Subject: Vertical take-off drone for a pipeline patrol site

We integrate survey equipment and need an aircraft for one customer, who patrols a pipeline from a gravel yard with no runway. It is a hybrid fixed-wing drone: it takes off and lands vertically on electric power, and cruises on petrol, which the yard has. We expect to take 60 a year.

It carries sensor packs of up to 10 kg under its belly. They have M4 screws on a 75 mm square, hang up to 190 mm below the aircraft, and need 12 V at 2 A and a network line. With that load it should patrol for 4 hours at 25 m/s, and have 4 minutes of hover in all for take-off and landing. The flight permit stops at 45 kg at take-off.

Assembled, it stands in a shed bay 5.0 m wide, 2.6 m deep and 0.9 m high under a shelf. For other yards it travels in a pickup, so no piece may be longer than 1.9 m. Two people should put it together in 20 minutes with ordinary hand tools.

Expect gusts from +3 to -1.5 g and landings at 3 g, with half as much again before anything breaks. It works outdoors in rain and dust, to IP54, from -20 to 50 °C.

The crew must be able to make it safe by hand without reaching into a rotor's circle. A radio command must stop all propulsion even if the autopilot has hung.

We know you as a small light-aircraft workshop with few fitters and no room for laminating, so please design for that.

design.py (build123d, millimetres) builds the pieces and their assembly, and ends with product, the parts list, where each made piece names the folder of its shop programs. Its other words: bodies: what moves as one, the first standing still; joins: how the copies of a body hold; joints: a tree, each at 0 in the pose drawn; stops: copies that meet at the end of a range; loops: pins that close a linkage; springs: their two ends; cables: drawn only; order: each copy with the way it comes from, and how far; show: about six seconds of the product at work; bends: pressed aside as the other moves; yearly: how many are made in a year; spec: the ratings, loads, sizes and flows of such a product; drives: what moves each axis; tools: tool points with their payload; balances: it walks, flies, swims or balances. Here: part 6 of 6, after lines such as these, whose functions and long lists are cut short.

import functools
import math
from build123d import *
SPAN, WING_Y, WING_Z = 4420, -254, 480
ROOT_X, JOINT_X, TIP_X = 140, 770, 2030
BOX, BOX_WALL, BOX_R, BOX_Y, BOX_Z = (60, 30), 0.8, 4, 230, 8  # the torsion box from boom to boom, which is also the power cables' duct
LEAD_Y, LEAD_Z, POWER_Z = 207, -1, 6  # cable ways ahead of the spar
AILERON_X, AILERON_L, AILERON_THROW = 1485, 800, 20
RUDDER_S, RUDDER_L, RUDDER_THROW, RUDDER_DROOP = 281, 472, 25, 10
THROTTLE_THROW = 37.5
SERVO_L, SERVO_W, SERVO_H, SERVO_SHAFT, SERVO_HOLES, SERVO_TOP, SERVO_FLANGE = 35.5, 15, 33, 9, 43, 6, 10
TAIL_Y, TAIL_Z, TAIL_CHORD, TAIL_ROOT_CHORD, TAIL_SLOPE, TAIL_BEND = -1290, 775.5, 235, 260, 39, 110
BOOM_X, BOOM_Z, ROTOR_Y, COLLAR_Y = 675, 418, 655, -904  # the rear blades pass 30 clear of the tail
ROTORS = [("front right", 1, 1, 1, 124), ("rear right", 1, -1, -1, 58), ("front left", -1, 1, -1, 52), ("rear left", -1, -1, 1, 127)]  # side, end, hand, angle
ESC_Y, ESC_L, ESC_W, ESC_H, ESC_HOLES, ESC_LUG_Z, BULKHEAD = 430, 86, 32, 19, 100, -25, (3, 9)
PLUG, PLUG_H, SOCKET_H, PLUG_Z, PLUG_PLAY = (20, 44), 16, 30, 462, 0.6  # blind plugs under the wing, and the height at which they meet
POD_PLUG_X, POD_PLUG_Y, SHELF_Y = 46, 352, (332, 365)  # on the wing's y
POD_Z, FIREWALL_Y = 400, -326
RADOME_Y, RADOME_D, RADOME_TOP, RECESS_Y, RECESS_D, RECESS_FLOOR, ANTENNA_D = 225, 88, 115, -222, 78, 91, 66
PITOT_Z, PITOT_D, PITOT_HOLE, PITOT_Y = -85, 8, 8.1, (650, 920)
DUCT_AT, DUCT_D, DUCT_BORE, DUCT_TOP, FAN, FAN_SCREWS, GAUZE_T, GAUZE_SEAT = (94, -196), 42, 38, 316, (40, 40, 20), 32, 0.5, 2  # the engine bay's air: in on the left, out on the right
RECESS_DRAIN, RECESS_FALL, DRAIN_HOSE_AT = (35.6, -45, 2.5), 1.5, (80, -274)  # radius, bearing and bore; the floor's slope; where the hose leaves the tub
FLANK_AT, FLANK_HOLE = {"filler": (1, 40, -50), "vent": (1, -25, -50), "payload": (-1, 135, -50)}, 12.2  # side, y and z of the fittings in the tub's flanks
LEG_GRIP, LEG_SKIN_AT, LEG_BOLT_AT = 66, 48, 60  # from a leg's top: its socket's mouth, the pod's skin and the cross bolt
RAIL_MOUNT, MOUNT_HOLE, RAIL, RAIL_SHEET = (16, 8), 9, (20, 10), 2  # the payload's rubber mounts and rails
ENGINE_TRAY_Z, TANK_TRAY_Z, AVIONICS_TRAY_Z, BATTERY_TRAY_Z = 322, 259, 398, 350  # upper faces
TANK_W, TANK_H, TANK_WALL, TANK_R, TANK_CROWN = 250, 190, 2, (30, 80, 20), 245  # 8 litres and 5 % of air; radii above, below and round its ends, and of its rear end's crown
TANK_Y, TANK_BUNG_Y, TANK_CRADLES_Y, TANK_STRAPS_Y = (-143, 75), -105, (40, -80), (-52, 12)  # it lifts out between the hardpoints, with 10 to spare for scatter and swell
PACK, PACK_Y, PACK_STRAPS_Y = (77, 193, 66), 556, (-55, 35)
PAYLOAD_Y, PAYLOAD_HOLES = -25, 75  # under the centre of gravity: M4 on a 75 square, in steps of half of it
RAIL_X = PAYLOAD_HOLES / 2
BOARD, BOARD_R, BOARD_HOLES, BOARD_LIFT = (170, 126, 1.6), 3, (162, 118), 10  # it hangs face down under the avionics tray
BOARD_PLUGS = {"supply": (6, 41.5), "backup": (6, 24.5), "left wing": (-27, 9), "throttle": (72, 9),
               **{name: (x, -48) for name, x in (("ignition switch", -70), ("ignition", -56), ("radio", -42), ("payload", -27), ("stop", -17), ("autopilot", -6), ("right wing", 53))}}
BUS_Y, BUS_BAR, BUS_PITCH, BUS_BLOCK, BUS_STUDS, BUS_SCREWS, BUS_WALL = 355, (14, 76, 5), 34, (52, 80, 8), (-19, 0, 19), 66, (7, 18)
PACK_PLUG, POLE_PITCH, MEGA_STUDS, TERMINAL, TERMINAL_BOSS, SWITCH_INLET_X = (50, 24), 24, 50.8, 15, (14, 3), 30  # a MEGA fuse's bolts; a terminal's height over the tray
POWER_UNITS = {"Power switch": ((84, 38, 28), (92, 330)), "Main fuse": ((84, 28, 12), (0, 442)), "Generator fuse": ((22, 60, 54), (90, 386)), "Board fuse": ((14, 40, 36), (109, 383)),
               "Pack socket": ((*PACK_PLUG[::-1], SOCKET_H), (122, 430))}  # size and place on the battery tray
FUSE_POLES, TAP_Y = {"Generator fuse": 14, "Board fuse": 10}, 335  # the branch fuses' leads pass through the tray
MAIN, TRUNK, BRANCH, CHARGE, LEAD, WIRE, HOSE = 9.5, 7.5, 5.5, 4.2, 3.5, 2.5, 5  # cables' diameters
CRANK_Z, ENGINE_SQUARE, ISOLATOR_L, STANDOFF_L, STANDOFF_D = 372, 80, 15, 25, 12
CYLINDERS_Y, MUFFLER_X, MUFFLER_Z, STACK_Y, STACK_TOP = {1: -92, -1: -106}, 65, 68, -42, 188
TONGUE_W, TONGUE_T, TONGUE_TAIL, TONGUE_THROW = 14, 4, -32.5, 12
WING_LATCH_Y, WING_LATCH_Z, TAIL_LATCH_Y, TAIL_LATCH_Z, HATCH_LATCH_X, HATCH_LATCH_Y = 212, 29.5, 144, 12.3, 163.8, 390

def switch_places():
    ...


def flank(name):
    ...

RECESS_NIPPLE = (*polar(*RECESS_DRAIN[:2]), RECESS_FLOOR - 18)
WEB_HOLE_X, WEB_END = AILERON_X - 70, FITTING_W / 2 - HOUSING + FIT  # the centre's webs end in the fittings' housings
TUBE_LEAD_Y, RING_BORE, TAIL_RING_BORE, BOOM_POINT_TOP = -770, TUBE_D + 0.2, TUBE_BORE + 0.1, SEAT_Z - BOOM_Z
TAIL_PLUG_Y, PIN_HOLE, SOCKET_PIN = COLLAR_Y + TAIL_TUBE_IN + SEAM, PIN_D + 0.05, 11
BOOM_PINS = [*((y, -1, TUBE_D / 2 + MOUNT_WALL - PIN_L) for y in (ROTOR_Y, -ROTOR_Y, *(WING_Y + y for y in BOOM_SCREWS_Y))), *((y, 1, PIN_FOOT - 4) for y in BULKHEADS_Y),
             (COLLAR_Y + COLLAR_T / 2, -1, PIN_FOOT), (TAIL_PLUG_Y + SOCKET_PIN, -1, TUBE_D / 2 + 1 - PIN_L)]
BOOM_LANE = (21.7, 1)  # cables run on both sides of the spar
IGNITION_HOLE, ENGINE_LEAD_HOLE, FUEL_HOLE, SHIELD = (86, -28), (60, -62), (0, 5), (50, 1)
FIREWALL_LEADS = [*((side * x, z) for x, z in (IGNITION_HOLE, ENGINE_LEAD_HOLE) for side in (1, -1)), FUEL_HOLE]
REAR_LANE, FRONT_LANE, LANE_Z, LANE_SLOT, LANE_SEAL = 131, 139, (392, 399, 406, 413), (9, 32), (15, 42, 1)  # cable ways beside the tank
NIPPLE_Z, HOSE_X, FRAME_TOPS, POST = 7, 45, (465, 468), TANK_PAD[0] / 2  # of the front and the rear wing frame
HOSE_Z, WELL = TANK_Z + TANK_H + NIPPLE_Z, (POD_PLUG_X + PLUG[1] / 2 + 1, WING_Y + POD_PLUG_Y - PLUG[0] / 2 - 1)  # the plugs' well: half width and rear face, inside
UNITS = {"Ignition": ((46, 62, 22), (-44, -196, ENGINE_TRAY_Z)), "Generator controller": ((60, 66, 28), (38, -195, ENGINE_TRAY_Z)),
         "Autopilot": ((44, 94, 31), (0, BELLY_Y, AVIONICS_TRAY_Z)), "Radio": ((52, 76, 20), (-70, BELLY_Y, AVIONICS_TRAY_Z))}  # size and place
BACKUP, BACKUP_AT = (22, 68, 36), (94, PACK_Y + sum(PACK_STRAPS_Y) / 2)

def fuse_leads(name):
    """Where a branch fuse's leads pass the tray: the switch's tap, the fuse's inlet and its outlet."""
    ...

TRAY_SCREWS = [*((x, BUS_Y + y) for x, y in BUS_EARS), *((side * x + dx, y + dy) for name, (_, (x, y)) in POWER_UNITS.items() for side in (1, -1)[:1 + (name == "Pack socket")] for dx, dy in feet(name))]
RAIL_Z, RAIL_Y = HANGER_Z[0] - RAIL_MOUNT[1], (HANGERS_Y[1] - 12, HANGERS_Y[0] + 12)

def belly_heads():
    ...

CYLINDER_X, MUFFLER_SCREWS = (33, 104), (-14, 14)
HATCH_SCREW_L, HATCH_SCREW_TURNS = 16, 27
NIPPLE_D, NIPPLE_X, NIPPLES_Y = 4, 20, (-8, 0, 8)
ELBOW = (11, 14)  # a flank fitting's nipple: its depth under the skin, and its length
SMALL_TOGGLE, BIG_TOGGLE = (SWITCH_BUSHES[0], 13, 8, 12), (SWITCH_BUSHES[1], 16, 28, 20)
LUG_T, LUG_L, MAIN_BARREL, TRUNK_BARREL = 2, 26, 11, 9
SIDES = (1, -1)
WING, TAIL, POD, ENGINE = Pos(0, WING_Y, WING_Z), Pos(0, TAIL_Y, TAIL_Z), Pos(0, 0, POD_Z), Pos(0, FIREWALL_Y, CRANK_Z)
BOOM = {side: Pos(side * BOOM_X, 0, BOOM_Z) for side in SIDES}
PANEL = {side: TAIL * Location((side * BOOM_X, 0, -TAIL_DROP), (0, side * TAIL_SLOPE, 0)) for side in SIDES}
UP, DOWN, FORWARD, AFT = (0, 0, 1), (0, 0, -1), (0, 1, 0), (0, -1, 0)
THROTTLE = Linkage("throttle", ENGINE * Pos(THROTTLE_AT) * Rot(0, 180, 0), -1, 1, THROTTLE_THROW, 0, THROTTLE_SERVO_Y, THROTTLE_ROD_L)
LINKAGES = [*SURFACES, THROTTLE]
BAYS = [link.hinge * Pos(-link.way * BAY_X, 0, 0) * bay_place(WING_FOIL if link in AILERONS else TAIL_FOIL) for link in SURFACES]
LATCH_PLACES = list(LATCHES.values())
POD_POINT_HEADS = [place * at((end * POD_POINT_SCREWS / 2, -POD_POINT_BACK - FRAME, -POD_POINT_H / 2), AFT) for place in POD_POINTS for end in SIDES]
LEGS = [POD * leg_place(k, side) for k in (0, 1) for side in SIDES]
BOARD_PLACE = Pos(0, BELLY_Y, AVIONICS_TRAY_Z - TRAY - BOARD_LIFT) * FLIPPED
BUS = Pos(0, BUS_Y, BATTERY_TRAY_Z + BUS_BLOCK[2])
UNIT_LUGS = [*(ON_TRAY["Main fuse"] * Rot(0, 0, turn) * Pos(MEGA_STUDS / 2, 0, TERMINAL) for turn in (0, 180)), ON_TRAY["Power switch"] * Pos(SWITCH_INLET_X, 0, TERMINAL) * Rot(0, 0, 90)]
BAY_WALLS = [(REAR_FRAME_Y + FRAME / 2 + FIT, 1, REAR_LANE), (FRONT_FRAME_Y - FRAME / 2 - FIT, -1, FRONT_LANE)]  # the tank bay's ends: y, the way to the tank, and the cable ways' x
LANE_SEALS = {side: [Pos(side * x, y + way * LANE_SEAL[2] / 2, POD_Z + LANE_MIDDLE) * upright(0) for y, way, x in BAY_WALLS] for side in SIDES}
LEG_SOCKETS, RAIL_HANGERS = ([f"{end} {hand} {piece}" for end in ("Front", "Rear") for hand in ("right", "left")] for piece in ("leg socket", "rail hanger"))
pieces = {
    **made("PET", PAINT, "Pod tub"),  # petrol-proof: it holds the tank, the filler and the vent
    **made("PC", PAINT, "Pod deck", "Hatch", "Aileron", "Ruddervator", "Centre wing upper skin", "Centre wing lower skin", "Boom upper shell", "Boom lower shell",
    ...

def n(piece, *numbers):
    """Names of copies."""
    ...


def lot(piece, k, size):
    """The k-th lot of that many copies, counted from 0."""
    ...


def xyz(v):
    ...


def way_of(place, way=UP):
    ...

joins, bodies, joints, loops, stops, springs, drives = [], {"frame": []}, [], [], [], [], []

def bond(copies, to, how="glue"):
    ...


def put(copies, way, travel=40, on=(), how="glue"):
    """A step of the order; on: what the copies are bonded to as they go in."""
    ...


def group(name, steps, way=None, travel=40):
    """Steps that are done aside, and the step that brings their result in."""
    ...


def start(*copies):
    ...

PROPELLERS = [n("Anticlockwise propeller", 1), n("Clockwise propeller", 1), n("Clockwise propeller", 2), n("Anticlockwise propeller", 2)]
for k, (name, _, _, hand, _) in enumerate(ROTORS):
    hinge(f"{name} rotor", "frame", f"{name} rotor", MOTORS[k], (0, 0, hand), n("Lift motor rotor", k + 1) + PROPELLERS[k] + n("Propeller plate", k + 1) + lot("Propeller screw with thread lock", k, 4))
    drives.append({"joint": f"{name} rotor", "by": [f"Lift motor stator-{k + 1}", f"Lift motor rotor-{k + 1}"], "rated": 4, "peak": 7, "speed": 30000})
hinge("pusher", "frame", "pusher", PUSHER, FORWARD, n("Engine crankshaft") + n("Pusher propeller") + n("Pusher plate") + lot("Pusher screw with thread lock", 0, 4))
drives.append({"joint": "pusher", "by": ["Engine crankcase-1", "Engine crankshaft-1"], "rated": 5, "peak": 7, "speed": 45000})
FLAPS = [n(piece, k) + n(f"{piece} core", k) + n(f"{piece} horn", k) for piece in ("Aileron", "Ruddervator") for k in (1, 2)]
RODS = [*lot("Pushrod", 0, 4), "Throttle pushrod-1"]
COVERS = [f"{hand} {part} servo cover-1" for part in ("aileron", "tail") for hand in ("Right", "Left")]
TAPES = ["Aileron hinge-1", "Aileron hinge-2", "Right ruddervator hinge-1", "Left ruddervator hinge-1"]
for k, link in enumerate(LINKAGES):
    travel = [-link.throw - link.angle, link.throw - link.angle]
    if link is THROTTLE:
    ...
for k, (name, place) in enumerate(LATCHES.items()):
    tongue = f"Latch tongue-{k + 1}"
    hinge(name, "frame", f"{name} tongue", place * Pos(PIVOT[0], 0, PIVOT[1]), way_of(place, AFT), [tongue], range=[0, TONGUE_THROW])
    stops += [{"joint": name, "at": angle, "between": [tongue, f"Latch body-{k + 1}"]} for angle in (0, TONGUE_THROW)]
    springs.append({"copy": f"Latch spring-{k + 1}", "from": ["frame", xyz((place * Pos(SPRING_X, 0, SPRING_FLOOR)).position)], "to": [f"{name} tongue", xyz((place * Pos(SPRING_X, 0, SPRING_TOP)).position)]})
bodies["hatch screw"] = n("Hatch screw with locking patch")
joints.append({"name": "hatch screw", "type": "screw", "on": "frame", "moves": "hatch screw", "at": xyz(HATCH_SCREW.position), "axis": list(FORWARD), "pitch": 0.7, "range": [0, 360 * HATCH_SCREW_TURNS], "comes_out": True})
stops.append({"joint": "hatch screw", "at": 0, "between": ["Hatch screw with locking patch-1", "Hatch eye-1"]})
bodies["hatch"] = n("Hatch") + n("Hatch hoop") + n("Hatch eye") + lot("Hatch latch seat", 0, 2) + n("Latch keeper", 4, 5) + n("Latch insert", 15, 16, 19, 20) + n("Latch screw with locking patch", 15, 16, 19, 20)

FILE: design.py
joints.append({"name": "hatch", "type": "slide", "on": "frame", "moves": "hatch", "at": [0, HATCH_LATCH_Y, POD_Z], "axis": list(UP), "range": [0, 150], "comes_out": True, "holds_by": "hand",
               "after": {"right hatch latch": TONGUE_THROW, "left hatch latch": TONGUE_THROW, "hatch screw": 360 * HATCH_SCREW_TURNS}})
stops.append({"joint": "hatch", "at": 0, "between": ["Hatch-1", "Pod tub-1"]})


def servo_steps(k, carrier, onto, way):
    """The servo is screwed to its carrier on the bench, and goes in with it."""
    out = way_of(LINKAGES[k].servo)
    steps = [start(carrier), put(n("Servo", k + 1) + n("Servo arm", k + 1), onto, 40), put(lot("Servo screw", k, 2), out, 20), put(lot("Servo nut", k, 2), -out, 20)]
    return group(f"{LINKAGES[k].name} servo", steps, way, 60)


def skin_steps(skin, cores, inward, bay=None):
    """A skin is lined on the bench, in its tool. bay: the number and the copy of a servo's frame."""
    steps = [start(skin), *(put([core], inward, 30, [skin]) for core in cores)]
    if bay:
        k, frame_ = bay
        out = way_of(BAYS[k], DOWN)
        bond([frame_], [skin])
        steps += group(frame_, [start(frame_), put(lot("Cover insert", k, 4), out, 10, [frame_], "press")], -out, 30)
    return group(skin, steps, -Vector(inward), 60)


def bay_steps(k):
    """Servo, cover and pushrod go on from outside, and come off the same way."""
    out = way_of(BAYS[k], DOWN)
    return [*servo_steps(k, COVERS[k], way_of(LINKAGES[k].hinge), out), put(lot("Cover screw with locking patch", k, 4), out, 15), *pushrod_steps(k)]


def pushrod_steps(k):
    link = LINKAGES[k]
    out, along = way_of(link.servo), way_of(link.rod)
    ends = [put(copies, along * (2 * end - 3), 15) for end in (1, 2) for copies in (n("Pushrod nut", 2 * k + end), n("Ball link", 2 * k + end) + n("Link ball", 2 * k + end))]
    if link is THROTTLE:
        way, last = (along, 90), [put(["Arm screw with thread lock-6"], out, 15)]
    else:
        way, last = (out, 10), [put(n("Horn screw", k + 1), out, 20), put(n("Horn nut", k + 1), -out, 8)]
    return [*group(f"{link.name} pushrod", [start(RODS[k]), *ends], *way), put(n("Arm screw with thread lock", k + 1), out, 15), *last]


def flap_steps(k, spar):
    link, (surface, core, lever_) = LINKAGES[k], FLAPS[k]
    aft = way_of(link.hinge, AFT)
    steps = [put([TAPES[k]], aft, 10, spar), *group(link.name, [start(surface), put([core], link.axis, AILERON_L + 10, [surface]), put([lever_], way_of(link.surface, DOWN), 25, [surface, core])], aft, 80)]
    bond([TAPES[k]], [surface])
    return steps


def seat_steps(seat, k, half, way, on):
    """The seat of latch k for its body (half 0) or keeper (half 1), with its inserts."""
    inserts = put(lot("Latch insert", 2 * k + half, 2), way_of(LATCH_PLACES[k]), 8, [seat], "press")
    bond([seat], on)
    return group(seat, [start(seat), inserts], way, 30)


def latch_steps(k, halves=(1, 0)):
    out, body = way_of(LATCH_PLACES[k]), n("Latch body", k + 1)
    steps = []
    for half in halves:
        if half:
            steps.append(put(n("Latch keeper", k + 1), out, 20))
        else:
            steps += group(f"latch {k + 1}", [start(*body), put(n("Latch spring", k + 1), out, 15), put(n("Latch tongue", k + 1), out, 20), put(n("Latch pin", k + 1), way_of(LATCH_PLACES[k], FORWARD), 30, body, "press")], out, 20)
        steps.append(put(lot("Latch screw with locking patch", 2 * k + half, 2), out, 20))
    return steps


def hardpoint_steps(frame_, k):
    """A frame with its k-th pair of hardpoints."""
    out = way_of(POD_POINT_HEADS[4 * k])
    return [start(frame_), put(lot("Pod hardpoint", k, 2), -out, 20), put(lot("Frame washer", k, 4), out, 10), put(lot("Frame screw with locking patch", k, 4), out, 25),
            *(put(n("Hollow dowel", 4 * j + k + 1), UP, 15, n("Pod hardpoint", 2 * k + j + 1)) for j in (0, 1))]


def unit_steps(*names):
    return [step for name in names for step in (put(n(name), UP), put(lot("Unit screw with locking patch", list(UNITS).index(name), 4), DOWN, 15))]


def leg_steps():
    """Each leg slides into its socket from outside, and comes out the same way."""
    steps = []
    for k, (place, name) in enumerate(zip(LEGS, lot("Front leg", 0, 2) + lot("Rear leg", 0, 2)), 1):
        steps += [*group(name, [start(name), put(n("Foot", k), way_of(place), 20, [name])], way_of(place), LEG_GRIP + 10), put(n("Leg screw", k), AFT, 40), put(n("Leg nut", k), FORWARD, 7)]
    return steps


def belly_steps(frames):
    """Leg sockets and rail hangers are bonded into the tub, and the frames slide down their faces. frames: front and rear leg frame, front and rear wing frame."""
    steps = []
    for k, (place, name) in enumerate(zip(LEGS, LEG_SOCKETS)):
        bond(n(name), [frames[k // 2]])
        steps.append(put(n(name), -way_of(place), 40, n("Pod tub")))
    for k, name in enumerate(RAIL_HANGERS):
        bond(n(name), ["Pod tub-1", frames[2 + k // 2]])
        steps += group(name, [start(*n(name)), put(n("Hanger insert", 1 + k // 2 + 2 * (k % 2)), DOWN, 15, n(name), "press")], UP, 30)
    return steps


def power_tray_steps():
    units = n("Bus block") + n("Power switch") + n("Main fuse") + n("Generator fuse") + n("Board fuse") + lot("Pack socket", 0, 2)
    return [start("Battery tray-1"), put(lot("Tee nut", 0, len(TRAY_SCREWS)), DOWN, 10, n("Battery tray"), "press"), put(units[:1], UP, 20), put(lot("Bus insert", 0, 6), UP, 10, units[:1], "press"),
            put(lot("Bus bar", 0, 2), UP, 20), put(lot("Bus screw with locking patch", 0, 4), UP, 15), put(units[1:], UP, 20), put(lot("Tray screw with locking patch", 0, len(TRAY_SCREWS)), UP, 60),
            put(lot("Main lug", 0, 4) + lot("Cable lug", 0, 4), UP, 15), put(lot("Lug washer", 0, 9), UP, 15), put(lot("Lug screw", 0, 9), UP, 15),
            *(put(n("Lug boot", k), way_of(place, (1, 0, 0)), 38, n("Main lug", k + 1), "press") for k, place in enumerate(UNIT_LUGS, 1)),
            put(n("Bus cover"), UP, 20), put(lot("Bus cover screw with locking patch", 0, 2), UP, 15)]

def bay_wall_steps(k, frame_):
    """What shuts the k-th end of the tank's bay."""
    way, wall = (0, BAY_WALLS[k][1], 0), n("Vapour wall", k + 1)
    return [put(wall + n("Right lane seal", k + 1) + n("Left lane seal", k + 1), way, 10, frame_), put(n(("Rear tank pad", "Front tank pad")[k]), way, 20, wall)]


def pod_steps():
    frames = n("Rear leg frame") + n("Rear wing frame") + n("Front wing frame") + n("Hatch frame") + n("Front leg frame") + n("Nose frame")
    for tray_, ends in (("Avionics tray", ("Front wing frame", "Hatch frame")), ("Battery tray", ("Hatch frame", "Front leg frame", "Nose frame"))):
        bond(n(tray_), [f"{end}-1" for end in ends])
    bond(n("Pod tub"), n("Firewall ring") + frames)
    bond(n("Firewall"), n("Engine tray") + n("Throttle servo plate"))
    bond(lot("Tank strap", 0, 2), n("Fuel tank"), "tie")
    bond(lot("Tank strap", 0, 2), n("Tank tray"))  # straps are looped round their trays and tacked there with glue
    cradles = n("Front tank cradle") + n("Rear tank cradle")
    plugs = [put(n("Pod plug cradle"), UP, 30, frames[2:3]), put(n("Power plug", 3, 4), UP, 30, n("Pod plug cradle"))]
    board = [put(lot("Board spacer", 0, 4), DOWN, 10), put(lot("Spacer screw with locking patch", 0, 4), UP, 15), put(n("Regulator board"), DOWN, 20), put(lot("Board screw with locking patch", 0, 4), DOWN, 15)]
    rear_frame = [*hardpoint_steps("Rear wing frame-1", 1), *bay_wall_steps(0, frames[1:2]), put(n("Cable grommet", len(FIREWALL_LEADS) + 1), FORWARD, 15, frames[1:2])]
    skeleton = [
        *hardpoint_steps("Front wing frame-1", 0), *bay_wall_steps(1, frames[2:3]), *plugs,
        *group("avionics", [start("Avionics tray-1"), *unit_steps("Autopilot", "Radio"), *board], FORWARD),
        put(frames[3:4], FORWARD), *group("power tray", power_tray_steps(), FORWARD), put(frames[4:5], DOWN, 30), put(n("Nose frame"), FORWARD)]
    engine = n("Engine crankcase") + n("Engine crankshaft") + lot("Engine cylinder", 0, 2) + lot("Spark plug cap", 0, 2) + n("Air filter") + n("Air filter lid") + n("Throttle lever")
    engine_unit = [
        start("Firewall-1"), put(lot("Engine isolator", 0, 4), AFT, 25), put(lot("Isolator washer", 0, 4), FORWARD, 15), put(lot("Isolator nut", 0, 4), FORWARD, 15),
        put(lot("Heat shield", 0, 2) + lot("Cable grommet", 0, len(FIREWALL_LEADS)), AFT, 15, n("Firewall")),
        *servo_steps(4, "Throttle servo plate-1", way_of(THROTTLE.servo), FORWARD), *group("engine tray", [start("Engine tray-1"), *unit_steps("Ignition", "Generator controller")], FORWARD),
        put(lot("Engine standoff", 0, 4), AFT, 15), put(engine, AFT, 60), put(lot("Engine screw with thread lock", 0, 4), AFT, 20), *pushrod_steps(4),
        *(put(n("Rod flap", k), (side, 0, 0), 10, n("Firewall")) for k, side in enumerate(SIDES, 1)), put(n("Right muffler") + n("Left muffler"), UP, 60), put(lot("Muffler screw with thread lock", 0, 4), UP, 70)]
    belly = [(k, way_of(place)) for k, place in enumerate(belly_heads(), 4 * len(BAYS) + 1)]
    bond(n("Belly frame"), n("Pod tub"))
    bond(n("Nose bracket"), n("Hatch sill"))
    # Antennas are stuck on with foam tape, and can be pulled off
    deck = [start("Pod deck-1"), put(n("Antenna radome"), UP, 30, n("Pod deck")), put(n("Satellite antenna", 1), DOWN, 25, n("Antenna radome")),
            put(n("Antenna recess"), UP, 40, n("Pod deck")), put(n("Satellite antenna", 2), DOWN, 25, n("Antenna recess"))]
    for hand in ("Right", "Left"):
        deck += [put(n(f"{hand} saddle rail"), UP, 30, n("Pod deck")), put(n(f"{hand} saddle seal"), UP, 20, n(f"{hand} saddle rail"))]
    for end in ("Front", "Rear"):
        deck += [put(n(f"{end} saddle rail"), DOWN, 50, n("Pod deck")), put(n(f"{end} saddle seal"), UP, 20, n(f"{end} saddle rail"))]
    bond(n("Rear saddle rail"), frames[1:2])
    inlet = [start("Air inlet-1"), put(n("Duct gauze", 2), UP, 15, n("Air inlet")), put(lot("Fan insert", 0, 4), UP, 10, n("Air inlet"), "press"), put(n("Bay fan"), UP, 20), put(lot("Fan screw with locking patch", 0, 4), UP, 30)]
    bond(n("Air inlet"), n("Pod tub"))
    # The tank goes in after the deck, through the saddle, and comes out the same way once the wing is off
    tank = [*group("tank", [start("Fuel tank-1"), put(n("Tank bung"), UP, 190, n("Fuel tank"), "press")], UP, 260), {"put": lot("Tank strap", 0, 2), "in_place": "tied"}]
    laps = n("Right pod seam tape") + n("Left pod seam tape")
    bond(n("Pod deck"), n("Pod tub") + n("Firewall ring") + frames[1:4] + laps)
    switches = zip(("Arming and ignition switch-1", "Backup switch-1", "Arming and ignition switch-2"), ("Switch nut-1", "Backup switch nut-1", "Switch nut-2"), switch_places())
    fittings = zip(("Filler valve-1", "Vent outlet-1", "Payload socket-1"), lot("Flank nut", 0, 3), map(flank, FLANK_AT))
    rails = [step for k in (0, 1) for step in (*group(f"payload rail {k + 1}", [start(f"Payload rail-{k + 1}"), put(lot("Clinch nut", k, 4), UP, 10, n("Payload rail", k + 1), "press"), put(lot("Payload isolator", k, 2), UP, 15),
                                                                               put(lot("Payload isolator", k + 2, 2), DOWN, 25)], DOWN), put(lot("Rail screw with locking patch", k, 2), DOWN, 40))]
    return [
        start("Pod tub-1"), put(laps, UP, 20, n("Pod tub")),
        *group("belly frame", [start("Belly frame-1"), *(put(n("Cover insert", k), out, 10, n("Belly frame"), "press") for k, out in belly)], UP, 180),
        *group("firewall ring", [start("Firewall ring-1"), put(lot("Firewall insert", 0, 6), AFT, 15, n("Firewall ring"), "press")], UP, 130),
        *(step for bush, nut, place in (*switches, *fittings) for step in (put([bush], -way_of(place), 20), put([nut], way_of(place), 20))),
        *group("air inlet", inlet, UP, 60), put(n("Air outlet"), UP, 60, n("Pod tub")), put(n("Duct gauze", 1), UP, 15, n("Air outlet")),
        put(cradles, UP, 60, n("Pod tub")), put(n("Tank tray"), UP, 20, cradles), *(put(n("Cradle pad", k), UP, 50, [cradle]) for k, cradle in enumerate(cradles, 1)),
        *belly_steps([frames[k] for k in (4, 0, 2, 1)]), put(frames[:1], UP, 280),
        *group("rear frame", rear_frame, UP, 280), *group("pod skeleton", skeleton, UP, 280), put(n("Pitot tube"), FORWARD, 140, n("Pod tub") + n("Nose frame")),
        put(n("Seal ledge"), FORWARD, 15, n("Hatch frame")), put(n("Hatch seal"), UP, 120, n("Seal ledge")),
        *(step for k, side in enumerate(SIDES) for step in seat_steps(f"Tub latch seat-{k + 1}", 3 + k, 0, UP, n("Pod tub"))), put(n("Hatch sill"), UP, 20, n("Pod tub") + n("Nose frame")),
        put(n("Sill ledge"), UP, 20, n("Hatch sill")), put(n("Sill seal"), UP, 20, n("Sill ledge")),
        *group("nose bracket", [start("Nose bracket-1"), put(n("Bracket insert"), FORWARD, 15, n("Nose bracket"), "press")], AFT, 20), *leg_steps(),
        *group("deck", deck, UP, 130), put(n("Tank bay seal"), UP, 20, n("Pod plug cradle")), *tank,
        *group("power unit", engine_unit, AFT, 190), put(lot("Firewall washer", 0, 6), AFT, 10), put(lot("Firewall screw with locking patch", 0, 6), AFT, 20),
        put(n("Belly cover"), DOWN, 15), *(put(n("Cover screw with locking patch", k), out, 12) for k, out in belly), *rails]


def doubler_steps(web, bay, k, blocks):
    """A web with a doubler on each face, and the socket's blocks on the front one."""
    front, back = lot(f"{bay} spar doubler", k, 2)
    return [start(web), put([front], FORWARD, 20, [web]), put([back], AFT, 20, [web]), put(blocks, FORWARD, 30, [front])]


def centre_wing_steps():
    box, rear, caps = n("Torsion box"), n("Centre rear spar"), n("Centre upper cap") + n("Centre lower cap")
    fittings, ends = lot("Pod fitting", 0, 2) + lot("Boom fitting", 0, 2), n("Joint rib", 1, 3)
    webs = {"Middle spar web-1": fittings[:2], **{f"Centre spar web-{k + 1}": fittings[k::2] for k in (0, 1)}, **{f"End spar web-{k + 1}": [fittings[k + 2]] for k in (0, 1)}}
    steps = [start(*box), *(put([fitting_], (side, 0, 0), 620, box) for fitting_, side in zip(fittings, SIDES * 2)), put(n("Socket shelf"), FORWARD, 45, fittings[:2]), put(n("Power socket", 3, 4), DOWN, 30, n("Socket shelf"))]
    for k, side in enumerate(SIDES):  # doublers, ribs and blocks go on to their web on the bench
        web, end, nose, back, blocks = f"Centre spar web-{k + 1}", f"End spar web-{k + 1}", n("Socket nose rib", k + 1), n("Socket rear rib", k + 1), n("Socket block", 4 * k + 1, 4 * k + 2)
        bond([web], webs[web])
        bond([end], webs[end])
        bond(nose, box)
        steps += [*group(web, [*doubler_steps(web, "Centre", k, blocks[:1]), put(nose, FORWARD, 30, [web]), put(back, AFT, 30, [web])], UP, 50), *group(end, doubler_steps(end, "End", k, blocks[1:]), UP, 50)]
    doublers = lot("Centre spar doubler", 0, 4) + lot("End spar doubler", 0, 4)
    steps += [put(n("Middle spar web"), UP, 50, fittings[:2]), put(caps[:1], UP, 20, [*webs, *doublers]), put(caps[1:], DOWN, 20, [*webs, *doublers]), put(lot("Centre nose rib", 0, 2), FORWARD, 20, box),
              put([f"{bay} shear web-{k}" for bay in ("Inner", "Centre", "End") for k in (1, 2)], AFT, 20, caps),
              put(rear, AFT, 20, fittings + lot("Socket rear rib", 0, 2)), put(lot("Notch rib", 0, 2) + lot("Centre trailing core", 0, 2), AFT, 20, rear)]
    for k, side in enumerate(SIDES):
        out, end = (side, 0, 0), [ends[k]]
        steps += [put(end, out, 20, n("End spar web", k + 1) + rear), put(n("Joiner socket", k + 3), out, 300, end + [fittings[k + 2]] + n("Socket nose rib", k + 1) + n("Socket block", 4 * k + 1, 4 * k + 2)),
                  put(n("Wing socket", k + 1), out, 20, end), *seat_steps(f"Latch seat-{2 * k + 1}", k, 0, UP, end), put(n("Power socket", k + 1), DOWN, 40, [fittings[k + 2]])]
    carriers = [[fittings[k + j]] for k in (0, 1) for j in (0, 0, 2, 2)]
    wells = [f"{place} screw well-{number}" for k in (1, 2) for place, number in (("Inner", k), ("Rear", 2 * k - 1), ("Outer", k), ("Rear", 2 * k))]
    steps += [step for k, (well, on) in enumerate(zip(wells, carriers), 1) for step in (put(n("Wing pilot", k), DOWN, 10, on), put([well], UP, 20, on))]
    spread = ends + rear + lot("Notch rib", 0, 2) + lot("Centre trailing core", 0, 2) + lot("Socket nose rib", 0, 2)
    below = [f"{place} {bay} core-1" for place in ("Right end", "Left end", "Middle lower") for bay in ("nose", "rear")]
    for face, inward, cap, more in (("lower", UP, caps[1:], below), ("upper", DOWN, caps[:1], n("Middle core"))):
        skin, cores = f"Centre wing {face} skin-1", [f"{hand} centre {face} {bay} core-1" for hand in ("Right", "Left") for bay in ("nose", "rear")]
        bond([skin], spread + cap)
        joins.extend([core, rib_, "glue"] for core, rib_ in zip(cores, (f"{name} rib-{k}" for k in (1, 2) for name in ("Centre nose", "Socket rear"))))
        steps += [*skin_steps(skin, cores + more, inward), *([put(n("Centre nose tape"), UP, 30, [skin])] if face == "lower" else [])]
    bond([skin], wells + n("Centre wing lower skin") + n("Centre nose tape"))
    return [*steps, put(n("Front fairing rib"), FORWARD, 15, [skin]), put(n("Rear fairing rib"), AFT, 15, [skin, *rear])]


def panel_steps(k, side, hand):
    web, rear, root, out = n("Panel spar web", k + 1), n("Panel rear spar", k + 1), n("Joint rib", 2 * k + 2), (side, 0, 0)
    inboard = (-side, 0, 0)
    nose, back = ([f"{station} {part} rib-{k + 1}" for station in ("Inner", "Servo", "Outer")] for part in ("nose", "rear"))
    upper, lower, caps, socket = n(f"{hand} wing upper skin"), n(f"{hand} wing lower skin"), n("Panel upper cap", k + 1) + n("Panel lower cap", k + 1), n("Joiner socket", k + 1)
    blocks, lap, trailing = n("Socket block", 4 * k + 3, 4 * k + 4), n(f"{hand} wing nose tape"), lot("Trailing rib", k, 2) + n("Inner trailing core", k + 1) + n("Outer trailing core", k + 1)
    cores = {face: [f"{hand} wing {face} {bay} core-1" for bay in ("nose", "rear")] for face in ("upper", "lower")}
    for nose_core, rear_core in cores.values():
        bond([nose_core], nose)
        bond([rear_core], back)
    bond(lower, root + rear + trailing + caps[1:])
    bond(upper, root + rear + trailing + caps[:1] + lower + lap)
    webs = web + lot("Panel spar doubler", k, 2)
    return [*doubler_steps(*web, "Panel", k, blocks), put(caps[:1], UP, 20, webs), put(caps[1:], DOWN, 20, webs), put(nose, FORWARD, 30, web), put(back, AFT, 30, web), put(rear, AFT, 20, back), put(trailing, AFT, 20, rear),
            put(root, inboard, 20, web + rear), put(socket, inboard, 300, root + nose[:1] + blocks), put(n("Wing plug", k + 1), inboard, 20, root), put(n("Wing dowel", k + 1), inboard, 30, root),
            *seat_steps(f"Latch seat-{2 * k + 2}", k, 1, UP, root), *skin_steps(*lower, cores["lower"], UP, (k, f"Aileron servo frame-{k + 1}")), put(lap, UP, 30, lower), *skin_steps(*upper, cores["upper"], DOWN),
            put(n(f"{hand} wing tip"), out, 30, upper + lower), *flap_steps(k, rear), *bay_steps(k),
            put(n("Wing joiner", k + 1), inboard, 300, socket), *latch_steps(k, (1,))]


def boom_steps(k):
    spar, bulkheads, lap, lower = n("Boom spar", k + 1), lot("Boom bulkhead", k, 4), n("Boom seam tape", k + 1), n("Boom lower shell", k + 1)
    steps, sleeve = [start(*spar)], n("Boom end sleeve", k + 1)
    for j, way in enumerate((FORWARD, AFT)):
        rings = [f"Boom hardpoint-{2 * k + j + 1}", *bulkheads[2 * j:2 * j + 2], f"Motor mount-{2 * k + j + 1}"]
        steps += [put([ring_], way, 900, spar) for ring_ in rings]
    steps += [put(n("Tail plug socket", k + 1), AFT, 110), put(sleeve, AFT, 70, spar), put(n("Boom collar", k + 1), AFT, 20, spar)]
    pinned = [*lot("Motor mount", k, 2), *lot("Boom hardpoint", k, 2), *bulkheads, f"Boom collar-{k + 1}", f"Tail plug socket-{k + 1}"]
    for pin_, ring_, (_, way, _) in zip(lot("Ring pin", k, len(BOOM_PINS)), pinned, BOOM_PINS):  # the pins go in while the glue is wet
        steps.append(put([pin_], (0, 0, way), 25, [ring_], "glue" if ring_ in bulkheads + pinned[-1:] else "press"))
    bond([pin_], spar)
    steps += [put(n("Controller insert", 4 * k + j + 1), DOWN, 10, [bulkhead], "press") for j, bulkhead in enumerate(bulkheads)]
    steps += [put(n("Hollow dowel", 4 * k + j + 3), UP, 15, n("Boom hardpoint", 2 * k + j + 1)) for j in (0, 1)]
    steps += [put(n("Plug cradle", k + 1), UP, 20, spar), put(n("Power plug", k + 1), UP, 20, n("Plug cradle", k + 1)),
              put(lower, DOWN, 60, bulkheads + sleeve), put(lap, UP, 70, lower), put(n("Boom upper shell", k + 1), UP, 70, bulkheads + sleeve + lower + lap),
              put(lot("Speed controller", k, 2), DOWN, 30), put(lot("Controller screw with locking patch", k, 4), DOWN, 20)]
    for m in (2 * k, 2 * k + 1):
        steps += [put(n("Lift motor stator", m + 1) + n("Lift motor rotor", m + 1) + lot("Lift motor bearing", m, 2), UP, 40), put(lot("Motor screw with thread lock", m, 4), DOWN, 60)]
    return steps


def tail_steps(k, side, hand):
    spar, rear, joint, inboard = n("Tail spar", k + 1), n("Tail rear spar", k + 1), n("Tail joint rib", k + 1), (-side, 0, 0)
    inner, trailing, lap = lot("Tail rib", k, 2) + n("Tail servo rib", k + 1), n(f"{hand} tail trailing core"), n(f"{hand} tail nose tape")
    upper, lower, cone, tube_, collar_ = n(f"{hand} tail upper skin"), n(f"{hand} tail lower skin"), n(f"{hand} tail cone"), n("Tail tube", k + 1), n("Tail collar", k + 1)
    upper_core, lower_core = (n(f"{hand} tail {face} core") for face in ("upper", "lower"))
    normal, down = way_of(PANEL[side]), way_of(PANEL[side], (side, 0, 0))
    caps = n("Tail upper cap", k + 1) + n("Tail lower cap", k + 1)
    bond(upper, caps[:1] + rear + joint + trailing)
    bond(lower, caps[1:] + rear + joint + trailing)
    bond(upper, lower + lap)
    bond(upper_core + lower_core, inner)
    bond(collar_, tube_ + cone)
    steps = [start(*spar), put(caps[:1], UP, 20, spar), put(caps[1:], DOWN, 20, spar), put(inner, AFT, 20, spar), put(rear, AFT, 20, inner), put(trailing, AFT, 20, rear), put(joint, inboard, 20, spar + rear), put(n("Tail socket", k + 1), inboard, 160, joint + inner[:1]),
             *seat_steps(f"Latch seat-{6 - k}", 2, 1 - k, UP, joint),
             *skin_steps(*lower, lower_core, normal, (2 + k, f"Tail servo frame-{k + 1}")), put(lap, UP, 40, lower), *skin_steps(*upper, upper_core, -normal), put(cone, down, 60, upper + lower + spar),
             put(tube_, FORWARD, 240, cone), *group(collar_[0], [start(*collar_), put(n("Collar pin", k + 1), AFT, 10, collar_, "press")], FORWARD, 100),
             put(n("Tail plug", k + 1), FORWARD, 20, tube_), *flap_steps(2 + k, rear), *bay_steps(2 + k)]
    if side > 0:
        steps += [put(n("Tail joiner"), inboard, 160, n("Tail socket")), put(n("Tail dowel"), inboard, 20, joint), *latch_steps(2, (1,))]
    return steps


HANDS = [(0, 1, "Right"), (1, -1, "Left")]
hatch_steps = [start("Hatch-1"), put(n("Hatch hoop"), DOWN, 110, n("Hatch")), put(n("Hatch eye"), AFT, 15, n("Hatch")),
               *(step for k, side, _ in HANDS for step in (*seat_steps(f"Hatch latch seat-{k + 1}", 3 + k, 1, (-side, 0, 0), n("Hatch")), *latch_steps(3 + k, (1,))))]
bond(lot("Battery strap", 0, 2), lot("Lift battery", 0, 2), "tie")
bond(n("Backup strap"), n("Backup battery"), "tie")
bond(lot("Battery strap", 0, 2) + n("Backup strap"), n("Battery tray"))
# Blind plugs, dowels and latch seats are bonded with their modules mated, which sets them; once built, modules and hatch snap into their latches
order = [
    *pod_steps(),
    *group("centre wing", centre_wing_steps(), UP, 80), put(n("Wing screw with locking patch", 1, 2, 5, 6), UP, 70),
    *(step for k, _, hand in HANDS for step in (*group(f"{hand.lower()} boom", boom_steps(k), DOWN, 60), put(n("Wing screw with locking patch", 4 * k + 3, 4 * k + 4), UP, 70))),
    *group("tail", [*group("right tail half", tail_steps(*HANDS[0])), *group("left tail half", tail_steps(*HANDS[1]), (-1, 0, 0), 170), *latch_steps(2, (0,))], AFT, 110), put(lot("Thumb screw washer", 0, 4), AFT, 10), put(lot("Thumb screw", 0, 4), AFT, 30),
    *(step for k, side, hand in HANDS for step in (*group(f"{hand.lower()} wing panel", panel_steps(k, side, hand), (side, 0, 0), 310), *latch_steps(k, (0,)))),
    put([name for names in PROPELLERS for name in names], UP, 30), put(lot("Propeller plate", 0, 4), UP, 15), put(lot("Propeller screw with thread lock", 0, 16), UP, 25),
    put(n("Pusher propeller"), AFT, 45), put(n("Pusher plate"), AFT, 15), put(lot("Pusher screw with thread lock", 0, 4), AFT, 40),
    put(lot("Lift battery", 0, 2) + n("Backup battery"), UP, 120), {"put": lot("Battery strap", 0, 2) + n("Backup strap"), "in_place": "tied"},
    *(put(n("Pack plug", k), UP, 20, n("Pack socket", k), "press") for k in (1, 2)),  # their sprung contacts hold them
    *group("hatch", hatch_steps, UP, 150), *latch_steps(3, (0,)), *latch_steps(4, (0,)), put(n("Hatch screw with locking patch"), FORWARD, 20)]


# Rails. Lift, 44.4 V, 145 A in hover and 340 A at full thrust: two packs in series, each on its 350 A plug, with the 400 A fuse as their link; 25 mm2 through the power switch to the bus bars;
#   13 mm2 in close pairs, through 200 A blind plugs, to each boom; 5.3 mm2 to each 120 A speed controller and in each of a lift motor's three phases (48 A in hover, 95 A at peak).
# From the packs' side of the power switch: the generator controller, which charges them and starts the engine, through its 40 A fuse in 4 mm2; the regulator board through its 10 A fuse.
# Regulator board: the packs and the 14.8 V backup, which has its own switch, each enter through a fuse and an ideal-diode stage. Seven converters, each with its own fuse: 7.4 V 5 A for each of the five servos;
#   12 V 5 A for radio, payload socket, ignition and the engine bay's fan; 5 V for the autopilot alone, which feeds both satellite receivers. Their 450 mm baseline gives the heading: the compass is not used.
# Signals: the autopilot has a PWM line of its own to each servo and speed controller, a serial line to the generator controller and to the radio, and current and voltage from the power switch; the radio has Ethernet to the payload socket.
# Stop: the arming switch on the nose, or the radio's stop line, opens the power switch, which cuts all four lift drives without the autopilot. The ignition's 12 V, which also enables the starter,
#   passes its own switch on the nose and a transistor that the autopilot holds on; the radio's stop line turns that off too, whatever the autopilot does. Pulling either pack's plug isolates the packs. Routes
# Grey leads and those between the board and its loads are multi-core: each holds the plus, minus and signal cores of what it serves.
# The in-line plugs of servos, motors and controllers, the slack that lets covers and firewall come away, cable ties and hose clips are left out;
#   the thin leads are soldered to the minus bar
RED, BLACK, GREY, FUEL, AIR = "#b02020 rubber", "black rubber", "#707478 rubber", "#d8c030 rubber", "white rubber"
cables = []


def cable(d, finish, *points, place=Location(), side=1):
    """A cable along straight runs, with round bends at the corners."""
    points = [(place * Pos(side * x, y, z)).position for x, y, z in points]
    ways = [(b - a).normalized() for a, b in zip(points, points[1:])]
    through = [(points[0], ways[0])]
    for corner, before, after in zip(points[1:], ways, ways[1:]):
        reach = max(3.4 * d * math.tan(math.radians(before.get_angle(after)) / 2), d)
        through += [(corner - before * reach, before), (corner + after * reach, after)]
    cables.append({"d": d, "finish": finish, "through": [["frame", xyz(point), xyz(way)] for point, way in [*through, (points[-1], ways[-1])]]})


def from_board(plug, height, dy=0):
    """The first two points of a lead that hangs from a plug of the regulator board."""
    x, y, z = (BOARD_PLACE * Pos(BOARD_PLUGS[plug][0], BOARD_PLUGS[plug][1] + dy, BOARD[2])).position
    return (x, y, z), (x, y, height)


def lane(side, k):
    """The way aft beside the tank, through the k-th hole of both lane seals."""
    rear, front = (place.position for place in LANE_SEALS[side])
    return [(point.X, point.Y, LANE_Z[k]) for point in (front + (front - rear) * 0.11, rear + (rear - front) * 0.095)]


def from_switch(k, dx=0):
    depth = (BIG_TOGGLE if k == 1 else SMALL_TOGGLE)[3] + 4
    return [tuple((POD * switch_places()[k] * Pos(dx, 0, z)).position) for z in (-depth, -depth - 22)]


def from_flank(name, *points):
    return [tuple((POD * flank(name) * Pos(point)).position) for point in points]


# Packs, fuse, power switch and bus bars
(PLUG_X, PLUG_Y), (UNIT_X, UNIT_Y) = POWER_UNITS["Pack socket"][1], POWER_UNITS["Power switch"][1]
LINK_Y, LINK_Z, PACK_TOP, PLUG_REAR = PLUG_Y + POLE_PITCH / 2, BATTERY_TRAY_Z + TERMINAL + MAIN_BARREL / 2, BATTERY_TRAY_Z + PACK[2], PLUG_Y - PACK_PLUG[0] / 2
BAR_TOP, BAR_REAR, LUG_X = BUS.position.Z + BUS_BAR[2], BUS_Y - BUS_BAR[1] / 2, BUS_PITCH / 2 + LUG_L
MAIN_Z, TRUNK_Z, LUGS_Y, SWITCH_TOP = BAR_TOP + MAIN_BARREL / 2, BAR_TOP + TRUNK_BARREL / 2, [BUS_Y + y for y in BUS_STUDS], BATTERY_TRAY_Z + POWER_UNITS["Power switch"][0][2]
for side in SIDES:
    for x, way in ((14, -1), (40, 1)):
        pole = PLUG_X, PLUG_Y + way * POLE_PITCH / 2
        cable(MAIN, BLACK if way == side else RED, (x, 472, PACK_TOP), (x, 472, 450), (*pole, 450), (*pole, BATTERY_TRAY_Z + SOCKET_H + PLUG_H), side=side)
    cable(MAIN, BLACK if side > 0 else RED, (PLUG_X - PACK_PLUG[1] / 2, LINK_Y, LINK_Z), (MEGA_STUDS / 2 + LUG_L, LINK_Y, LINK_Z), side=side)
cable(MAIN, RED, (PLUG_X, PLUG_REAR, LINK_Z), (UNIT_X + SWITCH_INLET_X, UNIT_Y + LUG_L, LINK_Z))
cable(MAIN, BLACK, (-PLUG_X, PLUG_REAR, MAIN_Z), (-PLUG_X, LUGS_Y[0], MAIN_Z), (-LUG_X, LUGS_Y[0], MAIN_Z))
for name, d in zip(FUSE_POLES, (CHARGE, WIRE)):  # under the tray, from the switch's taps
    tap, inlet, _ = fuse_leads(name)
    cable(d, RED, (*tap, BATTERY_TRAY_Z), (*tap, 331), (*inlet, 331), (*inlet, BATTERY_TRAY_Z))
CHARGE_OUT, BOARD_OUT = (fuse_leads(name)[2] for name in FUSE_POLES)
cable(WIRE, RED, *from_board("supply", 344, 2.5), (98, 255, 344), (BOARD_OUT[0], 285, 325), (*BOARD_OUT, 325), (*BOARD_OUT, BATTERY_TRAY_Z))
cable(WIRE, BLACK, *from_board("supply", 350, -2.5), (-21, 178, 350), (-21, 275, 350), (-21, 290, 361), (-21, BAR_REAR, 361))

# Bus to the wing's plugs, on to the booms, and the leads of ailerons and tail
POD_PLUG_FRONT, POD_SOCKET_REAR = (WING_Y + POD_PLUG_Y + end * PLUG[0] / 2 for end in (1, -1))
LANE_Y, DUCT_Z, HIGH, SOCKET_X, SIDE_X = WING_Y + BOX_Y, WING_Z + POWER_Z, PLUG_Z - PLUG_H / 2, BOOM_X - PLUG[0] / 2, BOOM_LANE[0]
for side, own, other, over in ((1, RED, BLACK, 430), (-1, BLACK, RED, 446)):
    cable(TRUNK, own, (LUG_X, LUGS_Y[1], TRUNK_Z), (70, LUGS_Y[1], TRUNK_Z), (70, LUGS_Y[1], HIGH), (78, 270, HIGH), (78, 180, HIGH), (62, 130, HIGH), (62, POD_PLUG_FRONT, HIGH), side=side)
    cable(TRUNK, other, (-LUG_X, LUGS_Y[2], TRUNK_Z), (-70, LUGS_Y[2], TRUNK_Z), (-70, LUGS_Y[2], over), (58, 322, over), (69, 262, HIGH), (69, 180, HIGH), (52, 130, HIGH), (52, POD_PLUG_FRONT, HIGH), side=side)
    cable(LEAD, GREY, *from_board("right wing" if side > 0 else "left wing", 347 - 9 * side), (side * 38, 128, 347 - 9 * side), (side * 38, 128, HIGH), (side * 38, POD_PLUG_FRONT, HIGH))
    cable(LEAD, GREY, (16, 156, 422), (22, 136, 422), (32, 136, HIGH), (32, POD_PLUG_FRONT, HIGH), side=side)
    for d, finish, x, dy in ((TRUNK, other, 40, -11), (LEAD, GREY, 51, 0), (TRUNK, own, 62, 11)):
        cable(d, finish, (x, POD_SOCKET_REAR, DUCT_Z), (x, LANE_Y + dy, DUCT_Z), (SOCKET_X, LANE_Y + dy, DUCT_Z), side=side)
    cable(LEAD, GREY, (32, POD_PLUG_Y - PLUG[0] / 2, POWER_Z), (32, 204.5, POWER_Z), (700, 204.5, POWER_Z), (740, LEAD_Y, LEAD_Z), (JOINT_X - 14, LEAD_Y, LEAD_Z), place=WING, side=side)
    cable(LEAD, GREY, (JOINT_X + 14, LEAD_Y, LEAD_Z), (WEB_HOLE_X - 90, LEAD_Y, LEAD_Z), (WEB_HOLE_X, 195, 5), (WEB_HOLE_X, 118, 5), (AILERON_X - SERVO_TOP - SERVO_H, 118, 5), place=WING, side=side)
    cable(LEAD, GREY, (0, LANE_Y - PLUG[1] / 2, 36), (0, -58, 36), (-SIDE_X, -100, 16), (-SIDE_X, -160, 7), (-SIDE_X, -520, 7), (-28, 75 - ROTOR_Y, 0), (-28, -25 - ROTOR_Y, -6), (0, -70 - ROTOR_Y, -21), (0, TUBE_LEAD_Y + 15, -21),
          (0, TUBE_LEAD_Y - 25, 0), (0, TAIL_PLUG_Y + 14, 0), place=BOOM[side])
    cable(LEAD, GREY, (0, TAIL_PLUG_Y - 14 - TAIL_Y, 0), (0, 136, 0), (SERVO_TOP + SERVO_H - RUDDER_S, 136, 0), place=PANEL[side], side=side)
    for end in SIDES:  # in the boom: supply and signal to each speed controller, and three phases to its motor
        for pole, finish in ((side, RED), (-side, BLACK)):
            cable(BRANCH, finish, (PLUG[0] / 2, LANE_Y + 6 * end, 36), (SIDE_X, LANE_Y + 28 * end, 27), (SIDE_X, LANE_Y + 80 * end, -5), (SIDE_X, 395 * end, -5), (ESC_W / 2, 420 * end, -22), place=BOOM[side], side=pole)
            cable(BRANCH, BLACK, (ESC_W / 2, 448 * end, -22), (SIDE_X, 466 * end, -5), (SIDE_X, (ROTOR_Y - 105) * end, -5), (SIDE_X, (ROTOR_Y - 50) * end, 22), (SIDE_X, (ROTOR_Y - 22) * end, 22), place=BOOM[side], side=pole)
        cable(BRANCH, BLACK, (ESC_W / 2, 438 * end, -20), (SIDE_X, 460 * end, 2), (SIDE_X, 510 * end, 2), (14, (ROTOR_Y - 95) * end, 20), (0, (ROTOR_Y - 60) * end, 22), (0, (ROTOR_Y - 31) * end, 22), place=BOOM[side])
        cable(WIRE, GREY, (PLUG[0] / 2, LANE_Y + 15 * end, 37), (SIDE_X - 3, LANE_Y + 40 * end, 31), (SIDE_X, LANE_Y + 100 * end, 2), (SIDE_X, 402 * end, 2), (ESC_W / 2, 430 * end, -19), place=BOOM[side])

# Avionics, payload and the three switches on the nose
cable(LEAD, GREY, *from_board("autopilot", 356), (-6, 279, 356), (-6, 279, 410), (-6, 250, 410))
cable(WIRE, RED, *from_board("radio", 358), (-50, 278, 358), (-50, 278, 406), (-50, 241, 406))
cable(WIRE, GREY, (-44, 205, 408), (-22, 205, 408))
cable(WIRE, RED, *from_board("payload", 332), (-90, 150, 332), *from_flank("payload", (0, -2, -34), (0, -2, -14)))
cable(LEAD, GREY, (-96, 176, 408), (-112, 176, 408), (-112, 160, 372), (-100, 135, 356), *from_flank("payload", (0, 2, -30), (0, 2, -14))[1:])
cable(WIRE, GREY, (98, 324, SWITCH_TOP), (98, 324, 418), (8, 280, 421), (8, 250, 421))
cable(WIRE, GREY, (89, 318, SWITCH_TOP), (89, 318, 411), (-60, 288, 413), (-60, 241, 413))
cable(WIRE, GREY, *from_board("stop", 341), (-58, 280, 341), (-58, 280, 404), (-58, 241, 404))
cable(WIRE, GREY, *from_switch(0), (93, 672, 371), (93, 640, 371), (112, 600, 371), (112, 500, 371), (105, 462, 392), (105, 338, 392), (105, 338, SWITCH_TOP))
cable(LEAD, RED, (BACKUP_AT[0], BACKUP_AT[1] + BACKUP[1] / 2, 371), (87, 625, 371), (87, 672, 371), *from_switch(1, -3)[::-1])
cable(LEAD, RED, *from_board("backup", 360, 2.5), (-112, 208, 360), (-98, 285, 378), (-98, 455, 378), (-87, 500, 371), (-87, 672, 371), *from_switch(1, 3)[::-1])
cable(LEAD, BLACK, *from_board("backup", 364, -2.5), (-112, 213, 364), (-98, 285, 382), (-98, 455, 382), (-87, 500, 375), (-87, 672, 375), (87, 672, 375), (87, 625, 375), (BACKUP_AT[0], BACKUP_AT[1] + BACKUP[1] / 2, 375))
cable(WIRE, RED, *from_board("ignition switch", 356), (-104, 272, 356), (-104, 292, 378), (-104, 455, 378), (-93, 500, 371), (-93, 672, 371), *from_switch(2)[::-1])
cable(WIRE, BLACK, (11, 214, POD_Z + RADOME_TOP - 16), (11, 214, 424))
cable(WIRE, BLACK, (0, RECESS_Y, POD_Z + RECESS_FLOOR - 16), (0, RECESS_Y, 456), (110, -195, 425), *lane(1, 3)[::-1], (60, 166, 414), (22, 166, 414))
for side in SIDES:  # total and static pressure
    cable(LEAD, AIR, (2, PITOT_Y[0], POD_Z + PITOT_Z), (2, 600, POD_Z + PITOT_Z), (15, 440, 315), (15, 279, 315), (15, 279, 408), (15, 250, 408), side=side)

# Engine: ignition, throttle, generator and fuel
cable(WIRE, RED, *from_board("ignition", 346), (-125, 215, 346), (-FRONT_LANE, 170, 392), *lane(-1, 0), (-55.5, -196, 385), (-55.5, -196, 339))
cable(WIRE, RED, (-21, -196, 333), (8, -196, 333))
cable(WIRE, RED, (-55.5, -207, 339), (-55.5, -207, 356), (-DUCT_AT[0], DUCT_AT[1], 356), (-DUCT_AT[0], DUCT_AT[1], DUCT_TOP + FAN[2]))
cable(LEAD, GREY, *from_board("throttle", 326), (-120, 225, 326), (-FRONT_LANE - 5, 185, 399), *lane(-1, 1), (-60, -285, 443), (-17, -285, 443))
cable(WIRE, GREY, (-10, 156, 406), (-10, 143, 406), (-110, 150, 416), *lane(-1, 2), (-60, -273, 443), (-17, -273, 443))
cable(WIRE, GREY, (22, 176, 408), (110, 176, 410), *lane(1, 2), (100, -216, 345), (68, -216, 345))
cable(CHARGE, RED, (*CHARGE_OUT, BATTERY_TRAY_Z), (*CHARGE_OUT, 318), (CHARGE_OUT[0], 285, 318), (130, 235, 335), (FRONT_LANE + 2, 170, 392), *lane(1, 0), (108, -186, 338), (68, -186, 338))
cable(CHARGE, BLACK, (-13, BAR_REAR, 361.5), (-13, 290, 362), (FRONT_LANE - 4, 286, 377), (FRONT_LANE - 2, 200, 399), *lane(1, 1), (108, -196, 338), (68, -196, 338))
for side, x in ((1, -34), (-1, -54)):
    out, z, cap_x = side * IGNITION_HOLE[0], POD_Z + IGNITION_HOLE[1], side * (CYLINDER_X[1] + 14)
    cable(HOSE, BLACK, (x, -227, 336), (x, -256, 336), (out, -292, z), (out, -338, z), (cap_x, -366, CRANK_Z), (cap_x, FIREWALL_Y + CYLINDERS_Y[side] + 30, CRANK_Z))
for side, d, y in ((1, HOSE, -228), (-1, WIRE, -227)):
    x, z = ENGINE_LEAD_HOLE[0], POD_Z + ENGINE_LEAD_HOLE[1]
    cable(d, BLACK, (x + 3 * (side < 0), y, z), (x, -345, z), (x, -380, z - 5), (56, -470, z - 5), (14, -484, CRANK_Z - 14), side=side)
(FEED_Y, VENT_Y, FILL_Y), FEED_Z, BESIDE = (TANK_BUNG_Y + y for y in NIPPLES_Y), POD_Z + FUEL_HOLE[1], TANK_W / 2 + 4
cable(HOSE, FUEL, (NIPPLE_X, FEED_Y, HOSE_Z), (HOSE_X, FEED_Y, HOSE_Z), (HOSE_X, -180, HOSE_Z), (0, -255, FEED_Z), (0, -356, FEED_Z), (0, -356, CRANK_Z + 52))
for name, y, bend_y in (("vent", VENT_Y, -84), ("filler", FILL_Y, -74)):
    nipple = from_flank(name, (0, ELBOW[1] + 9, -ELBOW[0]), (0, ELBOW[1], -ELBOW[0]))
    cable(HOSE, FUEL, (NIPPLE_X, y, HOSE_Z), (60, y, HOSE_Z), (116, bend_y, HOSE_Z - 3), (BESIDE, bend_y + 20, 436), (BESIDE, FLANK_AT[name][1], 420), (BESIDE, FLANK_AT[name][1], 392), *nipple)
DRIP = (RECESS_NIPPLE[0], RECESS_Y + RECESS_NIPPLE[1])  # rain from the antenna's recess
cable(HOSE, AIR, (*DRIP, POD_Z + RECESS_NIPPLE[2]), (*DRIP, 452), (*DRAIN_HOSE_AT, 425), (*DRAIN_HOSE_AT, 284))

SPIN = {f"{rotor[0]} rotor": 1 for rotor in ROTORS}


def controls(roll=0, pitch=0, yaw=0):
    """Servo positions for stick inputs between -1 and 1."""
    return {"right aileron servo": -roll * AILERON_THROW, "left aileron servo": roll * AILERON_THROW,
            "right ruddervator servo": (pitch + yaw) * RUDDER_THROW - RUDDER_DROOP, "left ruddervator servo": (pitch - yaw) * RUDDER_THROW}

product = {
    "name": "Lift-plus-cruise VTOL drone, fixed-wing aircraft of 4.42 m span",
    "yearly": 60,
    "pieces": pieces, "bodies": bodies, "joins": joins, "joints": joints, "loops": loops, "stops": stops, "springs": springs, "drives": drives, "cables": cables, "order": order,
    "tools": [{"on": "Payload rail-1", "at": [RAIL_X, PAYLOAD_Y, RAIL_Z - RAIL_SHEET], "payload_kg": 10}],
    "bends": [[flap_, pusher] for flap_ in lot("Rod flap", 0, 2) for pusher in lot("Ball link", 4, 2) + lot("Pushrod nut", 4, 2)],
    "balances": True,
    "show": [
        {"move": {**dict.fromkeys(SPIN, 1080), "pusher": 360, "throttle servo": -THROTTLE_THROW}, "seconds": 1.5, "steady": True},
        {"move": {**dict.fromkeys(SPIN, 1800), "pusher": 1440, "throttle servo": THROTTLE_THROW, **controls(pitch=-1)}, "seconds": 1.3, "steady": True},
        {"move": {"pusher": 2520, **controls(roll=1, yaw=1)}, "seconds": 1.1, "steady": True},
        {"move": {"pusher": 3600, **controls(roll=-1, yaw=-1)}, "seconds": 1.1, "steady": True},
        {"move": {**dict.fromkeys(SPIN, 2520), "pusher": 4320, "throttle servo": 0, **controls(pitch=0.4)}, "seconds": 1, "steady": True}],
    # size: the length leaves out the lift blades. grams: 40 kg at take-off, less 10 kg of payload and 8 litres of petrol
    "spec": {"size": [SPAN, 2075, 788], "grams": 24000, "volts": 44.4, "watts": 6000, "ip": 54, "use": "outdoor", "celsius": [-20, 50]},
}
